**Product**
A tethered underwater work vehicle (ROV) with a seven-function manipulator to starboard and a five-function grabber to port.

**Who needs it, and why**
- Marine contractors who drill, set mooring bolts and clear snagged lines from a barge, where diving is slow and risky.
- We build to order, two a year, each for a single customer. Crews repair it on deck with hand tools.
- A premium product: lost days cost more than parts.

**Work targets**
- Manipulator: reach at least 1.7 m from its base axis; lift 122 kg at full reach.
- Its jaw: open at least 85 mm, grip with 4 kN, hold 19 mm tool handles to ISO 13628-8, and turn endlessly with 150 N m.
- Grabber: lift 180 kg when extended; take hold of objects up to 250 mm across.
- Hold position in a 1.5 knot current from any side.
- Carry a drill casing, 70 mm by 1.9 m, and a tool that cuts snagged rope.
- Supply oil at 207 bar to the customer's tools, with two outlets in reserve.
- Take 110 kg of extra tools (weight in water) without new buoyancy.

**Limits**
- Depth 250 m, in sea water.
- Supply: 3,000 V, at most 60 kW, through the customer's 20 mm tether of six cores and a fibre. The vehicle is also lifted by that tether.
- Mass at most 2.2 t with casing and cutter.
- Deck space, arms stowed and tools aboard: 3.4 m long, 1.8 m wide, 2.4 m high.

**Safety**
- Without power it floats up slowly, and stays level.
- Lights and video work with the main drive stopped.
- The arms keep hold of their load if power or signal fails.

The designer's answer:

**What the brief asks of the structure**

- Manipulator, straight and level: 122 kg at 1.81 m from the shoulder is 2,170 N m. The arm's own links, estimated at 75 kg, add 720.
- Grabber, extended: 180 kg at 1.17 m from its pivot is 2,070 N m, plus about 350 for the boom.
- Lifting: 1,970 kg with a factor of 2 for the swell is 39 kN. The tether's termination is rated for 50 kN. Each of the two cross beams bends with up to 39 / 2 × 1.32 / 4 = 6.4 kN m, or 82 MPa, against about 105 beside a weld. The customer's tether carries the same load: before the first lift, both must be certified for 39 kN as a working load, not a breaking load.
- Depth: 250 m is 2.5 MPa. Of the boxes made here, only the electronics bottle resists it; its 12 mm wall carries 2.5 × 100 / 12 = 21 MPa, and its 20 mm caps at most 1.24 × 2.5 × (100 / 20)² = 78. Stainless steel 316, the weakest metal for such parts here, yields at about 205. Other boxes are full of oil, kept about 0.4 bar over the sea by five spring compensators.

**Main choices**

| Choice | Taken | Alternative, and why it loses |
|---|---|---|
| Drive | Oil at 207 bar for arms, thrusters and tools | Electric arms and thrusters: the tools need the pump anyway, so there would be two systems to keep |
| Shoulder | One cylinder, 45 mm as drawn | A vane actuator with the azimuth's bore would be 187 mm long, between arm plates 110 apart |
| Elbow | Vane actuator, 274° between stops | A cylinder: the shoulder's gives 120°, too little both to straighten the arm and to fold it back by 157° for the deck |
| Jaw drive | Cylinder inside the wrist's spindle | A cylinder beside it stops endless roll |
| Float | PVC foam, 250 kg/m³, rated for 300 m | Deeper-rated foam of 400 kg/m³ needs 1.81 m³ for the same lift, not 1.46 |
| Frame | Welded base, bolted posts and upper frames | A fully welded cage: a bent post could not be changed on deck, and the 245 kg pump motor would have to be threaded in between beams |

**Manipulator**

The links add up to 121 + 851 + 483 + 133 + 345 = 1,933 mm. Torques allow at least 8% for friction; needs are in air.

| Joint | Needs, N m | Has, N m |
|---|---|---|
| Shoulder, level | 2,890 | 3,700 |
| Elbow | 1,370 | 1,460 |
| Wrist pitch | 620 | 970 |
| Wrist roll | 150 | 170 |

The elbow's vane is 72 mm long in a 104 mm bore. Its shaft turns the upper arm through hexagons 34 across flats, in two 12 mm plates. At full pressure their corners carry about 460 MPa. Aluminium 6061-T6 yields at about 276, so the arm is titanium, at about 830.

The azimuth carries about 3.1 kN m of tilt on bushes 121 mm apart: 26 kN each, or 34 MPa on 70 × 11 mm.

In the jaw a 42 mm piston pulls with 17 kN. Two cranks share it: 8.5 × 30 / (58 × cos 20°) = 4.7 kN a finger at mid stroke, close to its lowest. A V in each finger clamps a 19 mm handle with 2.9 mm of gap left.

**Grabber**

A 55 mm cylinder raises the boom, with 2,700 N m fully down and 3,160 level. The inner boom, 110 square with a 5 mm wall, keeps 165 mm of overlap when it is out by 305. At the outer boom's mouth the load bends it with 1,140 N m, or 16 MPa. A guided yoke closes the claw, so work that meets only one finger does not bend the piston rod.

**Power and thrust**

An 85 cc pump at 1,750 rpm gives almost 150 L/min before leakage. Each 19 cc thruster motor takes 28.5 at 1,500 rpm, so about five of the seven can run at full speed. Four stand level, 35° off the keel, and three upright.

I estimate 1.3 kN from each. With the reversed pair at half thrust, the sideways force is 3 × 1.3 × sin 35° = 2.2 kN. Drag on 4.3 m² at 1.5 knots is about 1.3 kN.

**Pieces and processes at two vehicles a year**

No mould or die pays at this number. Almost all shapes are cut from stock, and motors, pump, cylinders, valves, seals, bearings, lamps and cameras are bought.

| Pieces | Material | Process, and what it asks |
|---|---|---|
| Rails, posts, beams | aluminium 6061-T6 | Sawn box section, jig-drilled; flood and vent holes |
| Decks, gussets, light arms | aluminium 6061-T6 | Laser-cut flat plate, welded or screwed |
| Manifolds, oil boxes, grabber post and knuckle | aluminium 6061-T6 | Milled; galleries drilled straight |
| Manipulator housings, links, jaw | titanium grade 5 | Turned and milled; long plates laser-cut |
| Spindles, propeller shafts | stainless steel 316 | Turned, then milled |
| Hand pistons, grabber pins, claw yoke | stainless steel 17-4PH | Turned or milled |
| Jaw slide blocks | phosphor bronze | Milled and reamed |
| Float | subsea PVC foam, 250 kg/m³ | Routed in layers 190 mm thick or less, half from each side where deep |
| Ducts, compensator pistons | acetal | Turned |
| Skids, fenders | HDPE | Routed |
| Cutter blade | wear steel 450 HB | Laser-cut, bevelled, welded |

**Lines that have to move**

The manipulator's main lines run through its links and hollow shafts. The azimuth's hoses stand in a free bight of 45 mm radius, which the upper arm draws in as it goes down.

The grabber's five wrist hoses slide through a guide tube as the boom extends by 305 mm. A loose turn 160 mm across stores 503 mm for them. They may be tied only aft of that turn.

Two circuits come down the tether: three phases for the pump, and a pair for lights, video and control.

**Assembly and service**

Weld the base and fit decks and fenders. Lower in the power unit, valve packs and boxes while the top is open. Bolt on the posts, then the middle frame with the four level thrusters on it, and hang the upright ones. Fit the manipulator, the float's main layers, top frame, light frame, the float's nose and crown, and the grabber, then the hoses. Fill, bleed and trim in water. Valve covers lift off with the packs in place.

**Check against the brief**

- Manipulator reach: met, 1.93 m for 1.7.
- 122 kg at full reach: not yet shown level, missed low down. Level, the elbow has 1,460 N m for 1,370, on estimated weights: the forearm must be weighed and the torque measured, and the vane given a wider bore if it falls short, as the arm plates leave no room for a longer one. With the shoulder at −35° the cylinder leaves 2,490 N m, or 2,290 after friction. With the forearm level the load is 1.66 m out, and the arm lifts about 100 kg. A longer lever there would cost height in the turret. The cylinder needs a 50 mm bore: 2,290 × (50 / 45)² = 2,830 N m, against 2,650 needed; its fit inside the arm must be worked out, and the arm weighed, as the 7% to spare rests on an estimated 75 kg.
- Jaw opening: met, 99 mm for 85. Grip: met, about 4.6 kN at its weakest, for 4. 19 mm handle: met.
- Endless turning: met, 170 N m for 150.
- Grabber lift: met, 2,420 N m needed and 2,700 there at the lowest position. Objects: met, 286 mm between the tips for 250. Both arms' lifts are what their joints can raise. The vehicle weighs next to nothing in water, so the load tips it, even on the bottom, and how far the thrusters can hold it level is to be tested. With 180 kg on the extended grabber, or 122 kg at the manipulator's full reach, they cannot: these pull 4.1 and 3.7 kN m about the lifting point, and the thrusters give about 1.5. May a line from the barge share such loads?
- Current: to be tested, with nothing to spare by the sum: 250 m of tether in the same flow drags with about 1.8 kN, and half of that on the vehicle uses up the 2.2. Stronger thrusters or a weight on the tether must be worked out first. The pump stands in part of the stern upright thruster's jet and costs it thrust.
- Casing and cutter: carried. Rope cutting: to be tested; the hooks pull with about 780 / 0.09 = 8.7 kN.
- Tool oil: 207 bar at the pump, not yet shown at the tools. The buyer must name their flow, so that the loss in filter, valve and hoses can be worked out. A tool takes the cutter's place at the couplers; two spare valves stand plugged in reserve.
- Extra tools: met. Seven lead blocks come off, 145 kg, or 132 in water for 110; the tools must sit so that the trim holds.
- Depth: to be tested. The bottle's wall and caps and the foam's rating meet it; lamps, cameras and sonar must be ordered for it.
- Supply: 3,000 V met. Power missed: full flow at full pressure is 51 kW in the oil, and with pump and motor at about 0.9 each that draws 51 / 0.81 = 63 kW. The pump needs a torque limiter that keeps the whole vehicle under 60; it costs some flow at full pressure.
- Mass: met, 1.97 t estimated, of 2.2.
- Deck space: met, 3.02 × 1.63 × 2.15 m in 3.4 × 1.8 × 2.4.
- Floating up level: to be tested; about 30 kg light by estimate. With more than that in its arms, which keep hold, it sinks: may the tether then haul it up?
- Lights with the pump stopped: met, on a pair of their own.
- Holding a load: to be tested. Locking valves do it, with no friction brake, and oil can still creep past the vane seals and the wrists' swivels. Jaw and claw each need a small accumulator behind the locking valve of their closing side, sized from the measured leak and bled before repairs, and an opening side that drains at rest, so that oil creeping across cannot push them open. Room for the jaw's accumulator in the forearm must be found.
- Deck repair: met for the valve packs, which open in place; to be tested for the rest.
- Cost: not costed.

One more trade-off: the grabber's cylinders have no position sensors, so the pilot stows it by eye. Still open: its claw can meet the middle beam when drawn in and raised past about 85°. The lift cylinder needs a spacer inside that stops the boom short of this; it is stowed at 82°.

**Not to be hung from the barge yet**

The model below still lacks the larger shoulder cylinder, the boom's stop, the limiter and the accumulators with their drains. The last three and the tether's certificate hold up release; the cylinder holds up only the low 122 kg lift. Neither arm may take its full load at full reach until a line from the barge can share it.

design.py (build123d, millimetres) builds the pieces and their assembly, and ends with product, the parts list, where each made piece names the folder of its shop programs. Its other words: bodies: what moves as one, the first standing still; joins: how the copies of a body hold; joints: a tree, each at 0 in the pose drawn; stops: copies that meet at the end of a range; loops: pins that close a linkage; springs: their two ends; cables: drawn only; order: each copy with the way it comes from, and how far; show: about six seconds of the product at work; yearly: how many are made in a year; spec: the ratings, loads, sizes and flows of such a product; drives: what moves each axis; tools: tool points with their payload; balances: it walks, flies, swims or balances; tolerances: datums, sizes and fits that matter, by piece. Part 1 of 6:

FILE: design.py
"""Work-class ROV with a seven-function manipulator to starboard and a five-function grabber to port.

+x is to port, +y aft from the deck's front edge, z up from the ground.
In this order: sizes, features, pieces, layout (places, screws, joins and steps), cables, assembly, product.
"""

from collections import defaultdict, namedtuple
from contextlib import contextmanager
from math import acos, asin, atan2, ceil, cos, degrees, floor, pi, radians, sin, tan

from build123d import *


X, Y, Z = Vector(1, 0, 0), Vector(0, 1, 0), Vector(0, 0, 1)
CUT = Mode.SUBTRACT
SIDES = (-1, 1)  # starboard, port

# Screws: pitch, tap drill, clearance hole, cap head, counterbore, key, hexagon, hexagon's height, nut's height
Thread = namedtuple("Thread", "pitch drill clear head bore key flats high nut", defaults=[0] * 7)
M = {
    3: Thread(0.5, 2.5, 3.4, 5.5, 6.5, 2.5, 5.5, 2, 2.4),
    5: Thread(0.8, 4.2, 5.5, 8.5, 10, 4, 8, 3.5, 4.7),
    6: Thread(1, 5, 6.6, 10, 11, 5, 10, 4, 5.2),
    8: Thread(1.25, 6.8, 9, 13, 15, 6, 13, 5.3, 6.8),
    10: Thread(1.5, 8.5, 11, 16, 18, 8, 16, 6.4, 8.4),
    12: Thread(1.75, 10.2, 13.5, 18, 20, 10, 18, 7.5, 10.8),
    16: Thread(2, 14, 17.5, 24, 26, 14, 24, 10, 14.8),
    20: Thread(2.5, 17.5, 22, 30, 33, 17, 30, 12.5, 18),
}
PORT = {6: M[6], 8: Thread(1, 7), 12: Thread(1.5, 10.5), 20: Thread(1.5, 18.5), 27: Thread(2, 25)}  # microbore M6; the rest ISO 9974
PLAY = 0.05  # off the shaft of a running fit
TIGHT, SQUEEZE, BOND = 0.02, 0.08, 0.03  # interference of a bearing seat, and of a seal; gap for retaining compound
BUSH_PRESS = 0.05  # a bush is this much larger, inside and out, until it is pressed in
NIP = 0.5  # seals are drawn free, this far into what squeezes them
OIL, EFFICIENCY = 20.7, 0.92  # N/mm2; what seals and bushes leave of a drive's force
LEAD = 0.5  # lead-in chamfer
RING_LEAD = 20  # degrees of the cone that leads an O-ring into its bore, ISO 3601-2
CENTRE = (3.46, 3)  # 60 degree centre hole
DEEPEST = 10  # diameters that one drill goes

# Frame
HALF, LENGTH = 735, 2480
POST, BEAM, WALL, BASE_WALL, PLATE, TUBE_CORNER = 75, 100, 6, 10, 12, 2
INNER, POST_X = HALF - POST, HALF - POST / 2
DECK_Z, MID_Z, TOP_Z = 140, 1192, 1780  # upper faces
BASE_Z = DECK_Z - PLATE
SKID = BASE_Z - BEAM
PORCH, MID_POST_Y, REAR_POST_Y = 280, 1302, 2325  # front faces of the posts
OUTRIGGER, FENDER, FENDER_Z = 65, 25, 40
DECK_SEAM_X, DECK_SEAM_Y = 320, 700
CROSS_Y = (0, PORCH, DECK_SEAM_Y - POST / 2, 1150, 1750, LENGTH - POST)
FLOOD, FLOOD_END, RAIL_VENT = 10, 20, 65  # every tube floods from below and vents on top, those of the base through the deck
WASH = ((-640, -250, 760, 1130), (250, 640, 760, 1130), (-220, 220, 1930, 2260))  # openings in the deck under the upright thrusters
DOUBLER = (300, PORCH - POST, 20)
BRACKET, BRACKET_BOLTS, BRACKET_FOOT = (75, 120, 10, 60), (40, 90), 48  # legs, wall, width
HANGER, HANGER_BOLTS, BOLT_PAIR = 191, (122, 163), 17
SIDE_Y = PORCH + POST + PLATE
SIDE_LENGTH = REAR_POST_Y - PLATE - SIDE_Y
CHANNEL, MID_CROSS_Y, MIDDLE_ANODE = 50, (1130, 1475), (-60, 55)  # the anode's place and slant
GUSSET, SHELF, STEP = (230, 88, 8), (230, 80, 8), (85, 882)
LIGHT_Y, LIGHT_BEAM, LIGHT_REAR_Y, LIGHT_ROOT = -305, 50, 30, 233
LIGHT_REACH = PORCH - PLATE - LIGHT_Y - LIGHT_BEAM
LIGHT_SLOPE = degrees(atan2(LIGHT_ROOT - BEAM - 4, LIGHT_REACH))
LIGHT_HOLES = ((55, 56, 50), (135, 64, 64), (228, 76, 80), (445, 110, 96))  # back, down, diameter
BUMPER, BUMPER_WALL, BUMPER_X, BUMPER_HALF, BUMPER_MITRE = (98, 62), 14, (-615, 15, 625), HALF - 8, 45
UNDER_Z, UNDER = TOP_Z - BEAM, 8
SPARE_MOUNT, SPARE_HOLES, POST_BOLTS, DECK_PAD = (110, 40, UNDER, 150), (260, 305, 350), (605, 640), (70, 10)
TRIM_WEIGHT = (155, 150, 80)  # lead under bow and stern levels the vehicle, and comes off for a payload
TRIM_AT = [(x, 560) for x in range(-90, 231, 160)] + [(x, REAR_POST_Y) for x in range(80, 561, 160)]
LIFT_Y, LIFT_PLATE, LIFT_PIN_Z, MAST_BLOCK = 1340, (140, 860), 1890, 160

# Float: subsea PVC foam of 250 kg/m3 (see FOAM) under a polyurea skin; the skin is not drawn
FLOAT_HALF, NOSE_Y, FLOAT_Y, SOLE_Y, FLOAT_END = INNER - 3, 83, 272, PORCH + POST + 5, 2400
SEAT_Z = MID_Z - BEAM + HANGER + SHELF[2]
LOW_SLAB, SLAB, FLOAT_EDGE = SEAT_Z - MID_Z, 190, 12
NOSE_CHAMFER, NOSE_FACET, NOSE_STUD = (108, 70), (175, 45), (540, 232)
NOTCH, NOTCH_LINER, WELL = (70, 65), (8, 12), 344
TIE_RODS = ((600, 450), (400, 1512), (606, 2080))
CROWN_SLAB, CROWN_ROD = (130, 1180), (590, 660)  # a third layer over the bow carries the arms: its ends, and its tie rod

# Thrusters
DUCT_D, DUCT_WAIST, DUCT_BORE, DUCT_L, DUCT_SCREWS = 325, 310, 274, 160, 292
THRUSTER_ANGLE, THRUSTER_MOUTH, THRUSTER_Z = 35, (354, 440), 904
EAR, EAR_BOLTS = (140, 178), (120, 152)
SPOKES, SPOKE, MOTOR_SCREWS, NACELLE = 5, 18, 72, (90, 60)
BLADES, BLADE_PITCH = 4, 250
MOTOR_PILOT, NACELLE_PORTS = (47, 7), (43, 27)  # diameter and depth in the housing; half the width over its flats, and height
THRUSTER_ANGLE_BAR, CORNER = (50, 8, 280), (400, 350, 10)
LIFTERS = ((-400, MID_CROSS_Y[0] - EAR[1]), (400, MID_CROSS_Y[0] - EAR[1]), (0, REAR_POST_Y - CHANNEL - EAR[1]))

# Vane actuators: outside, bore, hub, journal, vane's length, screw circle, screw, screws a plate, hexagon, degrees from stop to stop
Vane = namedtuple("Vane", "d bore hub journal length circle screw count flats swing")
AZIMUTH_VANE = Vane(156, 120, 78, 70, 100, 138, 8, 12, 60, 240)
ELBOW_VANE = Vane(128, 104, 48, 40, 72, 115, 6, 20, 34, 274)
WRIST_VANE = Vane(128, 104, 48, 40, 48, 115, 6, 20, 34, 180)
SPIGOT, FLANGE, BUSH, SHAFT_BORE, VANE_GAP = 6, 12, 11, 18, 0.1
VANE_HALF, VANE_PORT = 21, 26  # degrees from the middle of vane and abutment
SEAL_LEAD = (2, 2.5)  # off the journal's diameter, and length of its cone
Thrust = namedtuple("Thrust", "inside outside washer recess")  # diameters of thrust washer and shim; the washer's thickness; the shim's recess in the end plate
THRUST = {40: Thrust(42, 66, 0.95, 0.5), 70: Thrust(72, 98, 1.5, 0)}  # by journal
THRUST_SHIM = 0.5  # it sets the end float, and is picked from 0.3 to 0.8 at assembly
ABUTMENT_SPOT = (10, 9.5)  # spot face for the drill of each oil way: diameter, and depth from the bore's radius
TONGUE, TONGUE_PORTS, AZIMUTH_HEXAGON, AZIMUTH_PORTS = (74, 45), 23, 16, (180 - VANE_PORT, 180 + VANE_PORT)
TURRET_BIGHT, TURRET_BIGHT_AT, HOSE_BEND = 45, (-45, 280), 25  # slack in the azimuth's lines, over its can: radius and centre; their bend at the ports
VANE_GROOVE, ABUTMENT_GROOVE, SHOULDER_SEAL = 6.6, (4.6, 3), 4.8  # width; width and depth; depth of its seat
DOWELS = {"Azimuth": 120, "Elbow": 90, "Wrist": 65}
RESOLVER, RESOLVER_GAP = (34, 24, 8), 0.5

# Manipulator
ARM_AT, ARM_FOOT = (-600, 155), (236, 20, 200)
SHOULDER_AT, UPPER_ARM, FOREARM, KNUCKLE, GRIP = (121, 195), 851, 483, 133, 345
AZIMUTH, SHOULDER, ELBOW, PITCH, YAW, ROLL = -5, 79, -157, -34, 24, 20
SHOULDER_RANGE, ELBOW_RANGE = (-35, 85), (-162, 108)
ELBOW_MIDDLE = sum(ELBOW_RANGE) / 2
AZIMUTH_MIDDLE = 17  # clocked to port, so that the turret swings clear of the corner post
TURRET_Z, TURRET_HALF, TURRET_NOSE, TURRET_SCREWS = 85, 68, 78, (41, 64, 106, 129)
ROD_PIN, TRUNNION, LUG_BASE, SHOULDER_HUB = (172, 80), (430, -32), 20, 82
UPPER_HALF = 55
UPPER_OUTLINE = ((0, 0, 50), (440, -6, 60), (745, -28, -42), (UPPER_ARM, 0, 64), (708, 140, 20), (30, 45, 20))
UPPER_POCKETS = (
    ((75, -32), (215, -37), (75, 45)), ((290, -36), (385, -40), (385, 78), (310, 68)), ((415, 12), (520, 104), (415, 90)),
    ((475, -12), (555, 10), (555, 104)), ((580, 24), (690, 122), (580, 110)), ((620, 30), (715, 50), (715, 118)))
BACK_WEB, BELLY_WEB = (70, 66, 8, 630), (535, -19, 16, 150)  # start, slope, length
INLET_AT, INLET_PLATE = (255, 48), (88, 4)
CAN = (100, 62, 68, 87)  # outside, height, inside, screw circle
FORE_HALF, FORE_SIDE, FORE_WALL, FORE_LIP, COVER = 55, 42, 11, 50, 6
FORE_END, FORE_FLOOR, FORE_GASKET, FORE_VALVES, FORE_BOARD = 12, 14, 1, (262, -5.5), (20, 7)  # end walls, floor, gaskets, middles of valve plate and board
FORE_COVERS = {"Port": (184, (156, 76)), "Starboard": (330, (FOREARM - 2 * (TONGUE[0] + FORE_END), 2 * (FORE_HALF - FORE_WALL)))}  # length, opening
CAP, LONG_CAP, SHORT_CAP, YAW_CAP = (36, 22, 4, 24), 128, 101, 50  # width, height, wall, screws off centre; spans
BRIDGE, LINE_HOLE, STEM_HOLE = 8, 18, 15
CAP_OUTLETS, OUTLET = {"Inlet cap": (44, 1), "Knuckle cap": (84, -1), "Yaw cap": (44, -1)}, (16, 10)  # along, side; diameter, height
YAW_FLAT, CHEEK, YAW_ABUTMENT, YAW_PORTS = 64, 72, 225, (-49, -16)
WRIST_BLOCK, WRIST_FACE = 95, 120
FORK_DOWELS = ((WRIST_BLOCK + WRIST_FACE) / 2, 44)  # they carry the yaw torque into the wrist's base
FLANK_SCREWS = range(-18, 19, 12)

# Wrist drive, measured from its base plate
WRIST_D, WRIST_L, WRIST_SCREWS, NOSE_SCREWS = 106, 105, 89, (35, 19)
GEROTOR, GEROTOR_SCREWS = (78, 36), (14, 28)
GEROTOR_PORTS, PORT_HOLE = (22, (32, -32, 148, 212, -90)), 15  # radius and angles: two for the roll, two for the grip, the last for the bearings' oil
SPLINE = (6, 26, 32, 6, 18)  # ISO 14: teeth, root, tip, width; length
WRIST_BEARING, SPINDLE_END = (60, 78, 10), 120
NOSE, ROD_SEAL_Z, NOSE_SEAT, HAND_ROD, JAW_BORE, CLAW_BORE = 14, 5, 53.4, 25, 42, 48
SWIVEL, FEED_PIPE = 12, (6, 1.5, 29)  # the swivel's spigot; the pipe within it: outside, wall, start
SWIVEL_LEAD, PISTON_LEAD = 1.5, 2  # lengths of the cones at the mouths of their bores
PISTON_RING, BACK_UP = (6.5, 4, 4.8), 1.4  # the O-ring's place from the piston's back, its room, and its groove's root off the bore; width of a back-up ring

# Parallel jaw, measured from the yaw axis
CRANK_AT, LINK_OFFSET, JAW_LINK = (294, 30), (-11, 18), 58
JAW_SHUT, JAW_MIDDLE = -7, 20
JAW_STROKE = 2 * CRANK_AT[1] * tan(radians(JAW_MIDDLE - JAW_SHUT))
JAW_HALF, JAW_CHEEK, JAW_TEETH = 16, 26, range(53, 76, 7)
JAW_FLARE = (124, 32)  # the cheeks grow out of the nose's flange in a cone: diameter, height
JAW_PIN, JAW_EYE = 12, (23, 10, 26.5, 14)  # the crosshead's pin; its eye: diameter, width, length behind and ahead of the pin
SLIDE_BLOCK, CRANK_SLOT, CRANK_ARM = (18, 16, 10.3), (19.5, 44.2), JAW_EYE[1] / 2 + 0.3  # the slot's ends from the pivot; the arm's inner face
JAW_SEAT = (36, 12, 7.2)  # a V that clamps the 19 mm handle of ISO 13628-8 with 3 mm of travel left: place, depth, root radius

# Grabber
GRABBER_AT, GRABBER_YAW, BOOM_LIFT, CLAW_ROLL = (450, 265), 8, 82, -22
BOOM_RANGE, SWING = (-8, 97), 52.5
GRABBER_FOOT, GRABBER_BOLTS = (-175, 85, 125, 20), ((60, 100), (60, -100), (-73, -100))
HEEL, HEEL_BOLTS = 38, [(x, y) for x in (-135, -160) for y in (-18, 18)]  # ties the post down to a bearer under the deck
BOOM_PIVOT, LIFT_ROD_PIN, LIFT_BARREL_PIN = (90, 135), (145, 63), (435, -85)
KNUCKLE_HALF, YAW_LEVER, YAW_ANCHOR, YAW_EYE_Z = 36, 100, 380, 71
CLEVIS_GAP, CLEVIS_JAW, LEVER_BASE, LEVER_NOSE, LEVER_BOLTS = 26, 14, 16, 23, (24, 37.5)
ANCHOR, ANCHOR_BOLTS = (-85, 90, 64, 20), ((-70, 45, 75), 17)  # from its pin: back, front; width, foot
BOOM_OFFSET, BOOM_START, BOOM_END_PLATE, OUTER_BOOM, INNER_BOOM, BOOM_STROKE = 45, 54, 16, (130, 5, 471), (110, 5, 611), 305
LINER, BOOM_EAR, HOSE_GUIDE, BOOM_INLET, BOOM_PORTS = 4.7, 20, (45, 3, 460), (38, 526), (22, 22)
SERVICE_LOOP, SERVICE_LOOP_AT = (160, 20), (290, 590, 240)  # a loose turn in the claw's hoses, between rack and saddles: diameter and lead; its centre
RAM_FLANGE, RAM_SPIGOT, RAM_SCREWS = 80, (20, 14), (28, (0, 115, 245))  # the boom cylinder's foot; its screws fit one way only
CLAW_BASE, CLAW_EXTRA = 497, 58
CLAW_NOSE, CLAW_NOSE_Z = (100, 60, 146, 5.5), 50  # width, room between its walls, their height and root radius; its foot under the cheeks' zero
CLAW_ZERO = CLAW_BASE + SPINDLE_END + CLAW_EXTRA + CLAW_NOSE_Z
CLAW_HALF, CLAW_PIVOT, CLAW_TAIL, TOGGLE = 44, (186, 60), (-86, -12), 49  # pivots
CLAW_SHUT, CLAW_OPEN = 13, -50.5  # degrees of the fingers from how they stand: from a bar of 16 to 286 between the tips
YOKE, YOKE_SOCKET = (91, 15.5, 28.5, 35), 22  # its pins off centre; below and above them; thickness
YOKE_SHOE = (14, 86, 0.1)  # thickness, span, play at each edge of the nose
CLAW_OUTLINE = ((60, -45, 10), (95, 0, 20), (205, 0, 10), (205, 85, 30), (165, 185, 25), (120, 185, 20))
CLAW_NOTCH, CLAW_HOLES = 95, (5, 74, 48, 48)  # count, pitch, height, diameter
FINGER_OUTLINE = ((0, 0, 21), (-31, 86, 24), (-108, 133, 30), (-216, 133, 8), (-128, 38, -30), (*CLAW_TAIL, 19))
FINGER_Z, CLAW_TIE, CLAW_EYE, NOTCH_BOLTS = (-43.5, 18), (193, 15), (150, 135), ((35, 100), (85, 137))
SPACER, LONG_SPACER, SHORT_SPACER = 13.4, -PLATE / 2 - FINGER_Z[0] - PLATE - 0.3, FINGER_Z[1] - PLATE / 2 - 0.3


def crosshead(swing):
    """The height of the yoke's pins with the fingers swung so far."""
    tail = Vector(CLAW_PIVOT) + Vector(CLAW_TAIL).rotate(Axis.Z, swing)
    return tail.Y - (TOGGLE**2 - (tail.X - YOKE[0]) ** 2) ** 0.5


CROSSHEAD = crosshead(0)
CLAW_RANGE = [round(crosshead(swing) - CROSSHEAD, 1) for swing in (CLAW_SHUT, CLAW_OPEN)]
CLAW_STROKE, CLAW_ROD_END = CLAW_RANGE[1] - CLAW_RANGE[0], CROSSHEAD - YOKE[1] + YOKE_SOCKET
PISTON_REACH = {"jaw": round(CRANK_AT[0] + JAW_STROKE / 2 - WRIST_FACE - SPINDLE_END + 14.1, 1), "claw": round(CLAW_ROD_END + CLAW_RANGE[1] + CLAW_NOSE_Z + 14.1, 1)}
JAW_PULL, CLAW_PULL = (OIL * pi / 4 * (bore**2 - HAND_ROD**2) for bore in (JAW_BORE, CLAW_BORE))

# Cylinders: bore, rod, outside, barrel from and to (measured from its pin), rod's eye (bore, width, neck), length between the pins when shut, stroke
Ram = namedtuple("Ram", "bore rod d start end eye shut stroke")
RAM_BASE, RAM_PISTON, RAM_GLAND, RAM_EYE = 18, 22, 28, (20, 24.6, 18)


def stroke_for(fixed, swung, angles):
    """Shut length and stroke of a cylinder between two pins, seen from their joint, so that its stroke ends are the joint's stops."""
    shut, out = sorted((Vector(swung).rotate(Axis.Z, angle) - Vector(fixed)).length for angle in angles)
    return floor(10 * shut) / 10, (ceil(10 * out) - floor(10 * shut)) / 10


SHOULDER_RAM = Ram(45, 25, 55, -80, 250, RAM_EYE, *stroke_for(Vector(ROD_PIN) - SHOULDER_AT, TRUNNION, SHOULDER_RANGE))
YAW_RAM = Ram(40, 25, 50, 28, 266, RAM_EYE, *stroke_for((-YAW_ANCHOR, -YAW_LEVER), (0, -YAW_LEVER), (-SWING, SWING)))
LIFT_RAM = Ram(55, 25, 65, 30, 300, RAM_EYE, *stroke_for(Vector(LIFT_ROD_PIN) - BOOM_PIVOT, LIFT_BARREL_PIN, BOOM_RANGE))
BOOM_RAM = Ram(32, 20, 42, 0, RAM_BASE + RAM_PISTON + BOOM_STROKE + RAM_GLAND, None, CLAW_BASE - 20 - BOOM_START, BOOM_STROKE)

# Oil-filled boxes and boards
BOX, BOX_WALL, BOX_FLOOR, BOX_CORNER = (400, 236, 96), 20, 14, 22
BOX_SCREWS = [(x, y) for x in range(-170, 171, 85) for y in (-108, 108)] + [(-190, 0), (190, 0)]
BOX_MOUNTS = [(x, y) for x in (-190, 190) for y in (-80, 80)]
GLANDS, GLAND_Z, PENETRATOR = (-50, 0, 50), 50, (18, 46, 13)  # stem, height, cable
TETHER, TETHER_CORES, TETHER_HOLE = 20, 15.5, 25  # three phases for the pump, a pair for the instruments, earth and fibre
HV_PITCH, PUMP_BLOCK, INSTRUMENT_BLOCK = 40, (0, 25, 90), (-112, 25, 60)  # barrier blocks: place and length
BOX_PORTS = 130  # oil comes in low on one side, and air is let out high on the other
WINDOW_AT, RACK = (32, 500, 699), (420, 680, 550)
BOARD, BOARD_HOLES, BOARD_GAP, BOARD_BOSS = (150, 70, 1.6), (70, 30), 8, 5
BOARD_AT, STRIP_Y, COUPLER_AT = (-30, 35), -55, (100, 66)
BREAKER, BREAKER_Y, BREAKER_WAYS, BREAKER_PITCH = (200, 22, 26), -85, 16, 11
COIL_SOCKETS, COIL_SOCKETS_Y = (-58, -25, 8, 41), -29  # their first pins
SUPPLY_SOCKET, BUS_SOCKET, CAMERA_SOCKET, RESOLVER_SOCKETS = (-68, 16), (-60, 29), (-38, 30), ((12, 29), (40, 29))
MANIFOLD, PACK_AT = (460, 270, 65), (440, 1480)
PACK_ROOM, PACK_WALL, PACK_GLANDS, PACK_GLAND_Z = (408, 218, 92), 12, (-20, 20), 36
PACK_SCREWS = [(x, y) for x in range(-200, 201, 100) for y in (-128, 128)] + [(x, y) for x in (-223, 223) for y in (-45, 45)]
PACK_VALVE, SERVO_VALVE = (46, 70, 48), (36, 40, 36)
SOLENOIDS, PACK_STATIONS = (45, 205), [(x, 0) for x in range(-175, 176, 50)]  # diameter, length over both
SPARE_VALVES = (2, 3)  # of the starboard pack, kept for tools
LOAD_VALVE, LOAD_VALVE_AT, LOAD_PORTS = (250, 90, 60), (688, 945), range(-108, 109, 24)  # over the port rail, outboard of the jet
SERVO_PLATE, FOREARM_STATIONS, SHOULDER_STATIONS = (44, 30), [(38 * k, 0) for k in range(-2, 3)], [(-19, 0), (19, 0)]
SERVO_MOUNTS, HOOD, HOOD_ROOM, HOOD_SCREWS, HOOD_GLAND, HOOD_PORTS = 17.6, (116, 52, 44), (84, 44, 41), (50, 18), 27, (12, 32)
# Oil ways of a valve plate: galleries' thread and offset; ports' diameter; P's place and lean; A's place; its cross hole's place along the valve, depth and diameter;
# the valve's screws: thread, places, grip and length. T and B lie opposite P and A.
Ways = namedtuple("Ways", "gallery beside port supply lean work mouth down cross screw screws grip length")
PACK_WAYS = Ways(27, 21, 7.5, (10.4, 0), 20, (0, 8.75), 0, 16, 11, 5, ((-15.5, -21.5), (-16.25, 19), (16.25, 19), (15.5, -21.5)), 22, 30)  # ISO 4401-03
SERVO_WAYS = Ways(8, 8.2, 5, (0, 8.2), 0, (8, 0), 8, 7, 5, 3, [(x, y) for x in (-14, 14) for y in (-16, 16)], 18, 25)
# Fittings, each with its own seal: thread, stem, collar and its height, hexagon and the height where it ends, whole height, bore
Fitting = namedtuple("Fitting", "size stem collar neck flats nut high bore")
FITTINGS = {
    "Line fitting": Fitting(6, 7, 10, 3, 8, 10, 10, 3), "Banjo fitting": Fitting(6, 7, 11, 2.4, 9, 8, 8, 0), "Bulkhead fitting": Fitting(6, 7, 10, 14, 10, 22, 22, 3),
    "Motor fitting": Fitting(6, 7, 10, 26, 10, 32, 36, 3), "Small fitting": Fitting(8, 8, 12, 2, 12, 7, 14, 4), "Small plug": Fitting(8, 8, 12, 4, 4, 0.5, 4, 0),
    "Port fitting": Fitting(12, 12, 17, 2, 17, 9, 20, 7), "Port plug": Fitting(12, 12, 17, 5, 6, -2, 5, 0),
    "Work fitting": Fitting(20, 14, 27, 2, 22, 9, 20, 11), "Work plug": Fitting(20, 14, 26, 4, 10, -3, 4, 0),
    "Gallery fitting": Fitting(27, 16, 32, 3, 32, 14, 30, 16), "Gallery plug": Fitting(27, 16, 32, 5, 12, -4, 5, 0)}
BOTTLE, BOTTLE_AT, BOTTLE_CAP = (200, 12, 240), (485, 480, 530), (20, 16)  # it ends ahead of the port upright thruster's jet
SADDLE, SADDLE_FOOT, SADDLES_AT, CHASSIS = (290, 30), (220, 40, 45, (0, 60)), (85, 185), (50, 200, WALL, 130)  # the foot: width, height, offset to port, screws
DEPTH_SENSOR, DEPTH_SENSOR_AT = (18, 45), (-50, 20)  # on the front cap, out of the thrusters' wash
COMPENSATOR, COMPENSATOR_RIM, OIL_CAP = (150, 126, 220), (168, 8), (156, 100)
BAND_TAPER, BAND_GAP, BAND_WALL = 20, 1.5, 2  # a V-band of 40 degrees; it never bottoms on the rims
DIAPHRAGM_RIM = 1.25  # 1.5 thick, as the band squeezes it
COMPENSATOR_SPRING = (6, 86, 7, 350)  # wire, outside, coils, free length: 0.4 bar
COMPENSATOR_AT, COMPENSATORS_AFT = (-560, 335, 425), ((-560, 1950), (-560, 2170), (-340, 2170), (-340, 1950))
POWER_AT, POWER_MOTOR, POWER_FEET = (1130, 345), (330, 700), (150, 240)
MOTOR_SHAFT, MOTOR_KEY = (55, 72), (16, 10, 50, 6)  # diameter, end; DIN 6885: width, height, length, depth in the shaft
PUMP_SPLINE, PUMP_SHAFT = (14, 27, 31.2, 3.3, 42), (31.75, 56)  # SAE J744 32-4 (C), 12/24 pitch: teeth, root, tip, width, length; diameter, end
COUPLING, COUPLING_JAWS, COUPLING_SPIDER = (105, 58, 28), (4, 24.5), (21, 15)  # outside, inside, gap between the hubs; count, length; thickness, legs' width
MOTOR_HUB, PUMP_HUB = 56, (72, 40)  # length; diameter and length
KEY_Z = MOTOR_SHAFT[1] - MOTOR_HUB / 2
BELL, BELL_PAD = (300, MOTOR_SHAFT[1] + COUPLING[2] + PUMP_SHAFT[1]), 40
BELL_PILOTS, BELL_PORTS = (240, 127, 12), (107, (62, 98))  # the motor's, the pump's, their length; height of the flat, places
PAN_TILT_AT, PAN_STAND, TILT_Z = (10, 262), 140, 150
PAN_CHANNEL = (PAN_STAND, 70, BASE_WALL, 70)
TOOL_PORTS = ((-14, -19), (-14, 19), (14, -19), (14, 19))

# Instruments on the light frame
LAMP_X, LAMP_TILT, LAMP_BRACKET = (-560, -318, 232), 45, (50, 6, 40)
LAMP_LUG, LAMP_DROP, SMALL_CAMERA_X = 80, 32, -452
CAMERA_AT, CAMERA_POST, CAMERA_TILT, CRADLE = (40, -275), (50, 4, 205), 10, (90, 50, 5, 220)
CRADLE_HOLES = ((32, 25), (32, 55), (16, 200))
SONAR_AT, SONAR_RISE, BEACON_AT, BEACON_Z = (-205, -170), 98, (-112, -22), 1598
SONAR_GUARD = (80, 40, 5, 220)

# What it carries
CASING, CASING_FOOT, CASING_TOP_X, CASING_HOLE = (70, 4, 1900), (289, 135), 386, 700
CROWN = Vector(CASING_TOP_X, LIGHT_Y - BUMPER[1] + BUMPER[0] / 2 - 1, TOP_Z - BEAM / 2)
CASING_TOUCH = CROWN + Vector(0, -BUMPER[0] / 2 - CASING[0] / 2 - 2, 0).rotate(Axis.X, 19)
CASING_WAY = (CASING_TOUCH - Vector(*CASING_FOOT, DECK_Z + 11.6)).normalized()
CUTTER_AT, CUTTER_TURN, CUTTER_BODY = (-622, -223, 175), 7, (70, 50, 5, 130, 700)
CUTTER_BARS = {"Hook bar": (-755, 440, 180), "Cutter bar": (-200, 285, 70)}  # x, length, rear end
HOOK_TAIL, CUTTER_LUG, HOOK_SWING, HOOK_GAP = (50, 55), (370, 80), 35, 13
BLADE, BLADE_BEVEL = (-125, -58, 5), 10  # the edge's ends and place; the width of its bevels
CUTTER_RAM = Ram(32, 20, 42, 28, 190, (25, HOOK_GAP - 0.6, 45), *stroke_for(CUTTER_LUG, HOOK_TAIL, (0, HOOK_SWING)))
CUTTER_CLAMP = (CUTTER_BODY[0] + 10, CUTTER_BODY[1] + 5, 5, 80)
HANDLE, HANDLE_AT = (70, 150, 34, 22), (190, -82)  # width, height, bend, bar


# ---------------------------------------------------------------- features

HOLES = defaultdict(dict)  # piece: the holes that its screws ask for, in its own coordinates
ScrewHole = namedtuple("ScrewHole", "at kind size depth sink thread")


def at(origin, z=Z, x=None):
    """The place with this origin and these axes."""
    return Plane(Vector(origin), x_dir=x, z_dir=z).location


def polar(radius, angle):
    return radius * cos(radians(angle)), radius * sin(radians(angle))


def circle_of(diameter, count, start=0):
    return [polar(diameter / 2, start + 360 * k / count) for k in range(count)]


def corners(x, y):
    return [(a * x, b * y) for a in SIDES for b in SIDES]


def tangent(first, second):
    """The straight from one circle (x, y, radius) of an anticlockwise outline to the next."""
    a, b = Vector(first[:2]), Vector(second[:2])
    out = (b - a).normalized().rotate(Axis.Z, degrees(asin((first[2] - second[2]) / (b - a).length)) - 90)
    return a + out * first[2], b + out * second[2]


def belt(*circles, mode=Mode.ADD):
    """Sketches the outline that runs anticlockwise round circles (x, y, radius); a negative radius is a hollow."""
    runs = [tangent(a, b) for a, b in zip(circles, circles[1:] + circles[:1])]
    edges = []
    for k, (start, end) in enumerate(runs):
        if circles[k][2]:
            edges.append(Edge.make_tangent_arc(runs[k - 1][1], runs[k - 1][1] - runs[k - 1][0], start))
        edges.append(Edge.make_line(start, end))
    add(Face(Wire(edges)), mode=mode)


def outline(*points, radius=0, mode=Mode.ADD):
    """Sketches a polygon whose corners (x, y) or (x, y, radius) are rounded."""
    circles = []
    for k, point in enumerate(points):
        here, r = Vector(point[:2]), point[2] if len(point) > 2 else radius
        back, on = ((Vector(p[:2]) - here).normalized() for p in (points[k - 1], points[(k + 1) % len(points)]))
        centre = here + (back + on).normalized() * (r / sin(acos(back.dot(on)) / 2)) if r else here
        circles.append((centre.X, centre.Y, r if on.cross(back).Z > 0 else -r))
    belt(*circles, mode=mode)


def panel(x0, x1, y0, y1, radius=0, mode=Mode.ADD):
    outline((x0, y0), (x1, y0), (x1, y1), (x0, y1), radius=radius, mode=mode)


def discs(diameter, *centres, mode=Mode.ADD):
    with Locations(*(centres or [(0, 0)])):
        Circle(diameter / 2, mode=mode)


def hexagon(flats, turn=0, mode=Mode.ADD):
    RegularPolygon(flats / 2, 6, major_radius=False, rotation=turn, mode=mode)


def block(x0, x1, y0, y1, z0, z1, mode=Mode.ADD):
    with Locations((x0, y0, z0)):
        Box(x1 - x0, y1 - y0, z1 - z0, align=Align.MIN, mode=mode)


def rod(diameter, length, *starts, way=Z, mode=Mode.ADD):
    with Locations(*(at(start, way) for start in starts or [(0, 0, 0)])):
        Cylinder(diameter / 2, length, align=(Align.CENTER, Align.CENTER, Align.MIN), mode=mode)


def drill(diameter, depth, *starts, way=Z):
    rod(diameter, depth, *starts, way=way, mode=CUT)


def blind(diameter, depth, *starts, way=Z):
    """Holes that end in the drill's point."""
    for start in starts:
        turn((0, 0), (diameter, 0), (diameter, depth), (0, depth + 0.3 * diameter), place=at(start, way), mode=CUT)


def turn(*profile, place=Location(), mode=Mode.ADD):
    """Revolves a profile of (diameter, z) or (diameter, z, chamfer) about z."""
    spots, points = [Vector(p[0] / 2, 0, p[1]) for p in profile], []
    for k, (spot, given) in enumerate(zip(spots, profile)):
        beside = spots[k - 1], spots[(k + 1) % len(spots)]
        points += [spot + (other - spot).normalized() * given[2] for other in beside] if len(given) > 2 else [spot]
    revolve(Face(Wire.make_polygon(points)).moved(place), Axis.Z.located(place), mode=mode)


def groove(diameter, root, start, end):
    """The points of an O-ring's groove in a turned profile."""
    return (diameter, start), (root, start), (root, end), (diameter, end)


def ring_mouth(bore, length):
    """The diameter at which an O-ring's lead-in cone starts."""
    return bore + 2 * length * tan(radians(RING_LEAD))


def level(z):
    return Plane.XY.offset(z)


def screw_holes(piece):
    """Cuts the tapped, plain, counterbored and countersunk holes of all screws that the layout puts in a piece."""
    tools = []
    for hole in HOLES[piece].values():
        d, thread = hole.size, hole.thread
        if hole.kind == "tapped":
            steps = [(d, 0), (d, hole.depth), (thread.drill, hole.depth), (thread.drill, hole.depth + 2 * thread.pitch)]
        elif hole.kind == "countersunk":
            steps = [(2.24 * d, 0), (thread.clear, (2.24 * d - thread.clear) / 2), (thread.clear, hole.depth)]
        elif hole.sink:
            steps = [(thread.bore, 0), (thread.bore, hole.sink), (thread.clear, hole.sink), (thread.clear, hole.depth)]
        else:
            steps = [(thread.clear, 0), (thread.clear, hole.depth)]
        section = Face(Wire.make_polygon([(a / 2, 0, -z) for a, z in [(0, 0), *steps, (0, steps[-1][1])]]))
        tools.append(Solid.revolve(section, 360, Axis.Z).moved(hole.at))
    if tools:
        add(tools, mode=CUT)


# ---------------------------------------------------------------- pieces: stock shapes


def box_tube(piece, width, height, wall, length, vents=0):
    """vents: how far from each end a level tube lets its air out on top."""
    with BuildPart() as tube:
        with BuildSketch():
            RectangleRounded(width, height, TUBE_CORNER)
            Rectangle(width - 2 * wall, height - 2 * wall, mode=CUT)
        extrude(amount=length)
        drill(FLOOD, wall, (0, -height / 2, FLOOD_END), (0, -height / 2, length - FLOOD_END), way=Y)
        if vents:
            drill(FLOOD, wall, (0, height / 2, vents), (0, height / 2, length - vents), way=-Y)
        screw_holes(piece)
    return tube.part


def flat(piece, length, width, thickness, radius=0):
    with BuildPart() as plate:
        with BuildSketch():
            panel(-length / 2, length / 2, -width / 2, width / 2, radius)
        extrude(amount=thickness)
        screw_holes(piece)
    return plate.part


def angle_bar(piece, foot, leg, wall, length):
    with BuildPart() as bar:
        with BuildSketch():
            outline((0, 0), (foot, 0), (foot, wall), (wall, wall), (wall, leg), (0, leg))
        extrude(amount=length / 2, both=True)
        screw_holes(piece)
    return bar.part


def channel_bar(piece, width, leg, wall, length):
    with BuildPart() as bar:
        with BuildSketch():
            panel(-width / 2, width / 2, 0, leg)
            panel(wall - width / 2, width / 2 - wall, wall, leg, mode=CUT)
        extrude(amount=length)
        screw_holes(piece)
    return bar.part


def ring(inside, outside, length):
    with BuildPart() as sleeve:
        turn((inside, 0), (outside, 0), (outside, length), (inside, length))
    return sleeve.part


def bush(shaft, seat, length):
    return ring(shaft + BUSH_PRESS, seat + BUSH_PRESS, length)


# ---------------------------------------------------------------- pieces: frame


def make_base_rail():
    return box_tube("Base rail", POST, BEAM, BASE_WALL, LENGTH)


def make_cross_member():
    return box_tube("Cross member", POST, BEAM, BASE_WALL, 2 * INNER)


def make_grabber_bearer():
    return box_tube("Grabber bearer", POST, BEAM, BASE_WALL, CROSS_Y[2] - PORCH - POST)


def make_anchor_bearer():
    return box_tube("Anchor bearer", POST, BEAM, BASE_WALL, CROSS_Y[2] - PORCH - POST)


def make_seam_member():
    return box_tube("Seam member", POST, BEAM, BASE_WALL, 2 * INNER)


def make_porch_member():
    return box_tube("Porch member", POST, BEAM, BASE_WALL, 2 * INNER)


def make_post_member():
    return box_tube("Post member", POST, BEAM, BASE_WALL, 2 * INNER)


def make_outrigger():
    return box_tube("Outrigger", OUTRIGGER, BEAM, BASE_WALL, PORCH)


def make_manipulator_doubler():
    return flat("Manipulator doubler", *DOUBLER)


def make_grabber_doubler():
    return flat("Grabber doubler", *DOUBLER)


def make_porch_deck():
    with BuildPart() as deck:
        with BuildSketch():
            outline((-HALF - OUTRIGGER, 0), (DECK_SEAM_X - 1, 0), (DECK_SEAM_X - 1, DECK_SEAM_Y - 1), (-HALF, DECK_SEAM_Y - 1),
                    (-HALF, PORCH, 0), (-HALF - OUTRIGGER, PORCH), radius=3)
        extrude(amount=PLATE)
        screw_holes("Porch deck")
    return deck.part


def make_grabber_deck():
    with BuildPart() as deck:
        with BuildSketch():
            panel(0, HALF - DECK_SEAM_X, 0, DECK_SEAM_Y - 1, 3)
        extrude(amount=PLATE)
        screw_holes("Grabber deck")
    return deck.part


def make_aft_deck():
    with BuildPart() as deck:
        with BuildSketch():
            panel(-HALF, HALF, 0, LENGTH - DECK_SEAM_Y, 3)
            for x0, x1, y0, y1 in WASH:
                panel(x0, x1, y0 - DECK_SEAM_Y, y1 - DECK_SEAM_Y, 40, CUT)
        extrude(amount=PLATE)
        screw_holes("Aft deck")
    return deck.part


def make_skid():
    return flat("Skid", LENGTH - 200, POST, SKID)


def make_deck_pad():
    with BuildPart() as pad:
        rod(*DECK_PAD)
        screw_holes("Deck pad")
    return pad.part


def make_front_fender():
    with BuildPart() as fender:
        with BuildSketch():
            RectangleRounded(2 * HALF + OUTRIGGER + 2 * FENDER, BEAM, 14)
        extrude(amount=FENDER)
        fillet(fender.edges().group_by(Axis.Z)[-1], 8)
        screw_holes("Front fender")
    return fender.part


def make_porch_fender():
    return flat("Porch fender", PORCH - 2, BEAM, FENDER)


def make_side_fender():
    return flat("Side fender", LENGTH - PORCH - 2, BEAM, FENDER)


def make_stern_fender():
    return flat("Stern fender", 2 * HALF, BEAM, FENDER)


def make_corner_post():
    return box_tube("Corner post", POST, POST, WALL, TOP_Z - DECK_Z)


def make_middle_post():
    return box_tube("Middle post", POST, POST, WALL, MID_Z - BEAM - DECK_Z)


def make_post_bracket():
    return angle_bar("Post bracket", *BRACKET)


def make_bracket_cheek():
    with BuildPart() as cheek:
        with BuildSketch():
            outline((0, 0), (BRACKET[0], 0), (BRACKET[0], 25), (10, 235), (0, 235), radius=2)
        extrude(amount=WALL)
    return cheek.part


def make_post_step():
    return flat("Post step", STEP[0], 40, 10, 2)


def make_hanger_plate():
    return flat("Hanger plate", POST, HANGER, PLATE, 3)


def make_side_beam():
    return box_tube("Side beam", POST, BEAM, WALL, SIDE_LENGTH, FLOOD_END)


def make_cross_beam():  # the float lies on it, so it vents sideways, close under its ceiling
    with BuildPart() as beam:
        add(box_tube("Cross beam", POST, BEAM, BASE_WALL, 2 * INNER))
        drill(FLOOD, POST, *((-POST / 2, (BEAM - FLOOD) / 2 - BASE_WALL - 1, z) for z in (FLOOD_END, 2 * INNER - FLOOD_END)), way=X)
    return beam.part


def make_middle_channel():
    return channel_bar("Middle channel", BEAM, CHANNEL, BASE_WALL, 2 * INNER)


def make_lift_beam():
    return box_tube("Lift beam", POST, BEAM, BASE_WALL, MID_CROSS_Y[1] - MID_CROSS_Y[0] - POST, FLOOD_END)


def make_corner_plate():
    with BuildPart() as plate:
        with BuildSketch():
            outline((0, 0), (CORNER[0], 0), (CORNER[0], CORNER[1] - 70), (CORNER[0] - 70, CORNER[1]), (0, CORNER[1]), radius=10)
        extrude(amount=CORNER[2] / 2, both=True)
        screw_holes("Corner plate")
    return plate.part


def make_float_gusset():
    with BuildPart() as gusset:
        with BuildSketch():
            outline((0, -GUSSET[1]), (POST - 5, -GUSSET[1]), (GUSSET[0], -12), (GUSSET[0], 0), (0, 0), radius=2)
            discs(11, (135, -22), mode=CUT)
        extrude(amount=GUSSET[2] / 2, both=True)
        screw_holes("Float gusset")
    return gusset.part


def make_float_shelf():
    with BuildPart() as shelf:
        with BuildSketch():
            panel(0, SHELF[0], 0, SHELF[1], 3)
            discs(M[12].clear, (HALF - NOSE_STUD[0], PORCH - NOSE_STUD[1]), mode=CUT)
        extrude(amount=SHELF[2] / 2, both=True)
    return shelf.part


def make_lift_plate():
    with BuildPart() as plate:
        with BuildSketch():
            half, high = LIFT_PLATE[0] / 2, LIFT_PLATE[1]
            outline((-half, 0, 10), (half, 0, 10), (half, high, 60), (-half, high, 60))
        extrude(amount=PLATE)
        screw_holes("Lift plate")
    return plate.part


def make_lashing_eye():
    with BuildPart() as eye:
        with BuildSketch():
            outline((-35, 0, 5), (35, 0, 5), (35, 165, 30), (-35, 165, 30))
            discs(28, (0, 130), mode=CUT)
        extrude(amount=PLATE)
        screw_holes("Lashing eye")
    return eye.part


def make_light_beam():
    return box_tube("Light beam", LIGHT_BEAM, BEAM, BASE_WALL, 2 * HALF, FLOOD_END)


def make_light_tie():
    with BuildPart() as tie:
        add(box_tube("Light tie", LIGHT_BEAM, BEAM, BASE_WALL, 2 * (HALF - WALL), POST + FLOOD_END))
        drill(M[8].clear, BASE_WALL, *((-LIGHT_BEAM / 2, 17 - BEAM / 2, HALF - WALL + x) for x in SPARE_HOLES), way=X)
    return tie.part


def make_stern_tie():
    return box_tube("Stern tie", POST, BEAM, WALL, 2 * INNER, FLOOD_END)


def make_mast_tie():
    return box_tube("Mast tie", POST, BEAM, WALL, 2 * INNER, FLOOD_END)


def make_mast_block():  # stays the lift plates close under the tether's pin
    with BuildPart() as stay:
        add(box_tube("Mast block", POST, BEAM, BASE_WALL, MAST_BLOCK, FLOOD_END))
        drill(TETHER_HOLE, BEAM, (0, -BEAM / 2, MAST_BLOCK / 2), way=Y)
    return stay.part


def make_light_arm_web():
    with BuildPart() as web:
        with BuildSketch():
            outline((0, -BEAM), (LIGHT_REACH, 4 - LIGHT_ROOT), (LIGHT_REACH, 0), (0, 0))
            for back, down, diameter in LIGHT_HOLES:
                discs(diameter, (back, -down), mode=CUT)
        extrude(amount=WALL)
    return web.part


def make_light_arm_top():
    return flat("Light arm top", LIGHT_REACH, POST, WALL)


def make_light_arm_brace():
    return flat("Light arm brace", round(LIGHT_REACH / cos(radians(LIGHT_SLOPE))) - 4, POST - WALL, WALL)


def make_light_arm_root():
    return flat("Light arm root", POST, LIGHT_ROOT, PLATE, 3)


def make_bumper():
    """Hollow D fender; its screws go in through the wide holes in the crown."""
    high, deep = BUMPER
    with BuildPart() as bumper:
        with BuildSketch():
            outline((-high / 2, 0, 3), (high / 2, 0, 3), (high / 2, deep, high / 2 - 1), (-high / 2, deep, high / 2 - 1))
            inside, crown = high / 2 - BUMPER_WALL, deep - BUMPER_WALL
            outline((-inside, BUMPER_WALL, 2), (inside, BUMPER_WALL, 2), (inside, crown, 31), (-inside, crown, 31), mode=CUT)
        extrude(amount=BUMPER_HALF, both=True)
        for end in SIDES:
            split(bisect_by=Plane((0, 0, end * BUMPER_HALF), z_dir=(0, tan(radians(BUMPER_MITRE)), end)), keep=Keep.BOTTOM)
        drill(25, deep - BUMPER_WALL - 4, *((0, deep, x) for x in BUMPER_X), way=-Y)
        screw_holes("Bumper")
    return bumper.part


def make_tool_plate():
    with BuildPart() as plate:
        with BuildSketch():
            panel(-50, 50, 0, LIGHT_REAR_Y + LIGHT_BEAM - LIGHT_Y, 5)
            discs(30, (0, 300), mode=CUT)
        extrude(amount=UNDER)
        screw_holes("Tool plate")
    return plate.part


def make_sonar_plate():
    with BuildPart() as plate:
        with BuildSketch():
            panel(-45, 45, 0, LIGHT_REAR_Y + LIGHT_BEAM - LIGHT_Y, 5)
            discs(124, (0, SONAR_AT[1] - LIGHT_Y))
            discs(44, (0, SONAR_AT[1] - LIGHT_Y), mode=CUT)
        extrude(amount=UNDER)
        screw_holes("Sonar plate")
    return plate.part


def make_sonar_guard():
    return channel_bar("Sonar guard", *SONAR_GUARD)

def make_spare_mount():
    with BuildPart() as mount:
        add(angle_bar("Spare mount", *SPARE_MOUNT))
        drill(M[8].clear, UNDER, (45, 0, -14), way=Y)
    return mount.part


def make_camera_plate():
    return flat("Camera plate", 190, 110, UNDER, 5)


def make_camera_post():
    return box_tube("Camera post", CAMERA_POST[0], *CAMERA_POST)


def make_camera_cradle():
    with BuildPart() as cradle:
        add(channel_bar("Camera cradle", *CRADLE))
        for side in SIDES:
            drill(M[6].clear, CRADLE[2], *((side * CRADLE[0] / 2, y, z) for y, z in CRADLE_HOLES), way=X * -side)
    return cradle.part


def make_lamp_bracket():
    return angle_bar("Lamp bracket", LAMP_BRACKET[0], *LAMP_BRACKET)


def make_beacon_bracket():
    with BuildPart() as bracket:
        with BuildSketch():
            outline((-20, 0), (20, 0), (20, 215), (215, 215), (215, 0), (235, 0), (235, 252), (-20, 252), radius=3)
            discs(M[8].clear, (205, 233), mode=CUT)
        extrude(amount=UNDER)
        screw_holes("Beacon bracket")
    return bracket.part


# ---------------------------------------------------------------- pieces: float


def nose_blank(inset=0):
    """The nose lying on its back, with its lower chamfer and the facet that clears the manipulator, all faces but the back moved in by inset."""
    thick, high = FLOAT_Y - NOSE_Y, 2 * SLAB
    with BuildPart() as blank:
        block(inset - FLOAT_HALF, FLOAT_HALF - inset, inset, high - inset, 0, thick - inset)
        split(bisect_by=Plane((0, NOSE_CHAMFER[0], thick), z_dir=(0, -NOSE_CHAMFER[1], NOSE_CHAMFER[0])).offset(-inset), keep=Keep.BOTTOM)
        split(bisect_by=Plane((NOSE_FACET[0] - FLOAT_HALF, 0, thick), z_dir=(-NOSE_FACET[1], 0, NOSE_FACET[0])).offset(-inset), keep=Keep.BOTTOM)
    return blank.part


def make_float_nose():
    with BuildPart() as nose:
        add(nose_blank())
        fillet([edge for edge in nose.edges() if edge.center().Z > 1], FLOAT_EDGE)
        drill(12.1, 72, *((side * NOSE_STUD[0], 0, FLOAT_Y - NOSE_STUD[1]) for side in SIDES), way=Y)
    return nose.part


def float_slab(front, thickness, side=1, notch=False):
    """Half a layer of the float, with the wells of the upright thrusters and of the lift plates."""
    with BuildPart() as slab:
        with BuildSketch():
            outline((0, front), (side * FLOAT_HALF, front, FLOAT_EDGE), (side * FLOAT_HALF, FLOAT_END, 60), (0, FLOAT_END))
            discs(WELL, *LIFTERS, mode=CUT)
            panel(-110, 110, LIFT_Y - 125, LIFT_Y + 125, 30, CUT)
            discs(20, *((side * x, y) for x, y in (*TIE_RODS, CROWN_ROD)), mode=CUT)
        extrude(amount=thickness)
        if notch:
            block(-NOTCH[0], NOTCH[0], front, LIFT_Y, 0, NOTCH[1], CUT)
    return slab.part


def make_float_slab():
    return float_slab(FLOAT_Y, SLAB)


def make_float_crown():  # half of the third layer; a bay in its side clears the front tie rod and the lashing eye's nuts
    (front, back), (x, y) = CROWN_SLAB, TIE_RODS[0]
    with BuildPart() as crown:
        with BuildSketch():
            outline((0, front), (FLOAT_HALF, front, 60), (FLOAT_HALF, back, 60), (0, back))
            panel(x - 60, HALF, y - 70, y + 70, 30, CUT)
            discs(WELL, LIFTERS[1], mode=CUT)
            discs(20, CROWN_ROD, mode=CUT)
        extrude(amount=SLAB)
    return crown.part


def make_notch_liner():  # keeps the hoses from chafing the float
    (half, high), (wall, deep) = NOTCH, NOTCH_LINER
    with BuildPart() as liner:
        with BuildSketch():
            panel(-half, half, 0, high)
            outline((wall - half, 0), (half - wall, 0), (half - wall, high - wall, 10), (wall - half, high - wall, 10), mode=CUT)
        extrude(amount=deep)
    return liner.part


def make_float_washer():
    return ring(M[16].clear, 100, WALL)


def make_port_float_sole():
    return float_slab(SOLE_Y, LOW_SLAB, 1, True)


def make_starboard_float_sole():
    return float_slab(SOLE_Y, LOW_SLAB, -1, True)


# ---------------------------------------------------------------- pieces: thruster


def make_thruster_duct():
    with BuildPart() as duct:
        with BuildSketch(Plane.XZ):
            bore, waist, rim = DUCT_BORE / 2, DUCT_WAIST / 2, DUCT_D / 2
            outline((bore, 0), (waist, 0), (waist, DUCT_L - 50, 20), (rim, DUCT_L - 22, 20), (rim, DUCT_L, 6), (bore + 11, DUCT_L, 6), (bore, DUCT_L - 28, 40))
        revolve(axis=Axis.Z)
        screw_holes("Thruster duct")
    return duct.part


def make_thruster_spider():
    with BuildPart() as spider:
        with BuildSketch():
            Circle(DUCT_WAIST / 2)
            outline((-EAR[0], 0), (EAR[0], 0), (*EAR, 6), (-EAR[0], EAR[1], 6))
            Circle(DUCT_BORE / 2, mode=CUT)
            with PolarLocations(DUCT_SCREWS / 4, SPOKES, 90):
                Rectangle(DUCT_SCREWS / 2, SPOKE)
            Circle(NACELLE[0] / 2 + 2)
            discs(MOTOR_PILOT[0] + 1, mode=CUT)
        extrude(amount=-PLATE)
        screw_holes("Thruster spider")
    return spider.part


def make_thruster_bracket():
    return angle_bar("Thruster bracket", THRUSTER_ANGLE_BAR[0], *THRUSTER_ANGLE_BAR)


def make_thruster_housing():  # seats for two open 6005 bearings and a 25 x 40 lip seal, which holds oil 0.4 bar over the sea
    d, length = NACELLE
    with BuildPart() as housing:
        turn((47 - TIGHT, 0, LEAD), (d, 0, LEAD), (d, length - 25), (72, length), (40, length, LEAD), (40, 48.2), (47 - TIGHT, 48.2))
        for side in SIDES:
            block(*sorted((side * NACELLE_PORTS[0], side * d)), -d, d, 0, length, CUT)
        drill(PORT[8].drill, d, (-d / 2, 0, NACELLE_PORTS[1]), way=X)  # both oil ports open between the bearings
        screw_holes("Thruster housing")
    return housing.part


def make_propeller_shaft():
    with BuildPart() as shaft:
        turn((0, -10), (25, -10, LEAD), (25, MOTOR_PILOT[1] + 12.1), (31, MOTOR_PILOT[1] + 12.1), (31, 36.1), (25, 36.1), (25, 66, LEAD), (20 - PLAY, 66), (20 - PLAY, 115, LEAD), (0, 115))
        block(-4.05, 4.05, -13, 13, -10, -1, CUT)  # takes the motor's tang
        with BuildSketch(Plane.XZ.offset(-6.5)):  # DIN 6885 keyway
            with Locations((0, 91)):
                SlotOverall(32, 6, rotation=90)
        extrude(amount=-5, mode=CUT)
        screw_holes("Propeller shaft")
    return shaft.part


def propeller(hand):
    with BuildPart() as screw:
        sections = []
        for radius, chord, thick in ((28, 46, 9), (80, 84, 6), (122, 104, 3), (133, 40, 2)):
            lean = hand * atan2(BLADE_PITCH, 6.283 * radius)
            plane = Plane((radius, 0, 25), x_dir=(0, cos(lean), sin(lean)), z_dir=X)
            arcs = [[plane.from_local_coords(spot) for spot in ((-side * chord / 2, 0), (0, side * thick / 2), (side * chord / 2, 0))] for side in SIDES]
            sections.append(Wire([Edge.make_three_point_arc(*arc) for arc in arcs]))
        with PolarLocations(0, BLADES):
            add(Solid.make_loft(sections, ruled=True))
        turn((0, 0), (72, 0), (72, 44), (50, 62), (0, 62))
        drill(20, 50)
        block(-3.02, 3.02, 0, 12.8, 0, 50, CUT)
        drill(M[8].clear, 62)
    return screw.part


def make_right_propeller():
    return propeller(1)


def make_left_propeller():
    return propeller(-1)


def make_propeller_key():
    with BuildPart() as key:
        with BuildSketch():
            SlotOverall(32, 6)
        extrude(amount=6)
    return key.part


def make_thruster_motor():
    pilot, nose = MOTOR_PILOT[0] - PLAY, PLATE + MOTOR_PILOT[1]
    with BuildPart() as motor:
        turn((25.05, 0), (36, 0), (36, nose), (pilot, nose, 1), *groove(pilot, MOTOR_PILOT[0] - 2.4, PLATE + 4, PLATE + 2), (pilot, 0),
             (92, 0), (92, -14), (54, -14), (54, -50), (88, -62), (88, -135, 8), (0, -135), (0, -60), (25.05, -60))
        rod(22, 14, (-22, 0, -135), (22, 0, -135), way=-Z)
        rod(14, 10, (0, 26, -135), way=-Z)  # case drain
        drill(15, 121, *((x, y, -135) for x, y in circle_of(MOTOR_SCREWS, 4, 45)))
        screw_holes("Thruster motor")
    return motor.part


def motor_shaft(diameter, inside, proud, tang, flats):
    with BuildPart() as shaft:
        rod(diameter, inside + proud + tang, (0, 0, -inside))
        for side in SIDES:
            block(*sorted((side * flats / 2, side * diameter)), -diameter, diameter, proud, proud + tang, CUT)
        chamfer(shaft.edges().group_by(Axis.Z)[-1].filter_by(GeomType.LINE), LEAD)
    return shaft.part


def make_thruster_motor_shaft():
    return motor_shaft(25, 59.9, 1.5, 9, 8)


# ---------------------------------------------------------------- pieces: vane actuators


def dowel_spots(vane):
    return [polar(vane.bore / 2 - 9, side * 11) for side in SIDES]


def sector(inside, outside, half, heading=0):
    with BuildSketch() as wedge:
        outline((0, 0), polar(outside, heading - half), polar(outside, heading), polar(outside, heading + half))
        Circle(outside / 2, mode=Mode.INTERSECT)
        Circle(inside / 2, mode=CUT)
    return wedge.sketch


def end_plate(piece, vane):
    seat, top, spigot = vane.journal + 6, SPIGOT + FLANGE, vane.bore - PLAY
    with BuildPart() as plate:
        turn((vane.hub + 1, 0), (spigot, 0, LEAD), (spigot, 2), (vane.bore - 2.4, 2), (vane.bore - 2.4, 4), (spigot, 4), (spigot, SPIGOT),
             (vane.d, SPIGOT), (vane.d, top, 1), (vane.journal + 1, top), (vane.journal + 1, top - 2), (seat, top - 2), (seat, SHOULDER_SEAL, 0.3),
             (vane.hub + 1, SHOULDER_SEAL))
        if THRUST[vane.journal].recess:
            drill(THRUST[vane.journal].outside + 0.4, THRUST[vane.journal].recess, (0, 0, top), way=-Z)
        drill(8, 11, *dowel_spots(vane))
        screw_holes(piece)
    return plate.part


def vane_profile(vane, below, above):
    """The vane shaft as turned: cones lead the seals onto its journals. below and above are the lengths of its hexagons."""
    hub, journal, tip = vane.length / 2 - VANE_GAP, vane.journal - PLAY, vane.bore - 2 * VANE_GAP
    halves = []
    for side, length in zip(SIDES, (below, above)):
        shoulder = vane.length / 2 + SPIGOT + FLANGE + (1 if length else -0.3)
        stub = [(journal - SEAL_LEAD[0], z) for z in sorted({shoulder, shoulder + length})]
        halves.append([(d, side * z) for d, z in ((tip, hub), (journal, hub), (journal, shoulder - SEAL_LEAD[1]), *stub, (SHAFT_BORE, shoulder + length))])
    return halves[0][::-1] + halves[1]


def vane_shaft(piece, vane, below, above):
    """Hub, vane and journals in one."""
    hub, journal, tip = vane.length / 2 - VANE_GAP, vane.length / 2 + SPIGOT + FLANGE + 1, vane.bore / 2 - VANE_GAP
    with BuildPart() as shaft:
        with BuildSketch() as rotor:
            Circle(vane.hub / 2)
            add(sector(vane.journal, 2 * tip, VANE_HALF, 180))
            fillet([v for v in rotor.vertices() if v.X < 0 and Vector(v).length < vane.hub / 2 + 1], 9.5)
            panel(-tip, VANE_GROOVE / 2 - tip, -VANE_GROOVE / 2, VANE_GROOVE / 2, mode=CUT)  # the seal's groove runs over the tip and both ends
            discs(SHAFT_BORE, mode=CUT)
        extrude(amount=hub, both=True)
        drill(VANE_GROOVE - 0.1, tip, *((1 - vane.hub / 2, 0, side * hub) for side in SIDES), way=-X)
        turn(*(spot for spot in vane_profile(vane, below, above) if spot[0] < vane.hub))
        for start, length in ((-journal - below, below), (journal, above)):
            if length:
                with BuildSketch(level(start)):
                    discs(vane.hub)
                    hexagon(vane.flats - PLAY, mode=CUT)
                extrude(amount=length, mode=CUT)
        screw_holes(piece)
    return shaft.part


def abutment(vane):
    """It fills all that the vane must not sweep, and is the joint's stop. Where it covers the ports, the oil passes through it."""
    half = 180 - VANE_HALF - vane.swing / 2
    with BuildPart() as stop:
        with BuildSketch() as wedge:
            add(sector(vane.hub + 0.2, vane.bore - 0.1, half))
            chamfer([v for v in wedge.vertices() if abs(v.Y) > 1 and Vector(v).length < vane.hub / 2 + 1], 7)  # clears the vane's root
            discs(8, *dowel_spots(vane), mode=CUT)
        extrude(amount=vane.length / 2 - 0.05, both=True)
        extrude(abutment_frame(vane, 2), ABUTMENT_GROOVE[0] / 2, both=True, mode=CUT)
        if half > VANE_PORT:
            mouths = [(vane.bore / 2, polar(vane.bore / 2, side * VANE_PORT)[1]) for side in SIDES]
            drill(*ABUTMENT_SPOT, *mouths, way=-X)
            drill(5, vane.bore / 2, *mouths, way=-X)
    return stop.part


def vane_seal(vane):
    """A U that wipes the bore and both end plates, and meets the shoulder seals."""
    half, hub = vane.length / 2 + NIP, vane.length / 2 - VANE_GAP - 2.35
    with BuildPart() as seal:
        with BuildSketch(Plane.XZ):
            panel(-vane.bore / 2 - NIP, 1 - vane.hub / 2, -half, half)
            panel(VANE_GROOVE / 2 + VANE_GAP - vane.bore / 2, 0, -hub, hub, mode=CUT)
        extrude(amount=2.2, both=True)
    return seal.part


def abutment_frame(vane, proud):
    inner, outer, half, depth = vane.hub / 2, vane.bore / 2, vane.length / 2, ABUTMENT_GROOVE[1]
    with BuildSketch(Plane.XZ) as frame:
        panel(inner - proud, outer + proud, -half - proud, half + proud)
        panel(inner + depth, outer - depth, depth - half, half - depth, mode=CUT)
    return frame.sketch


def abutment_seal(vane):
    with BuildPart() as seal:
        extrude(abutment_frame(vane, NIP), 1.7, both=True)
    return seal.part
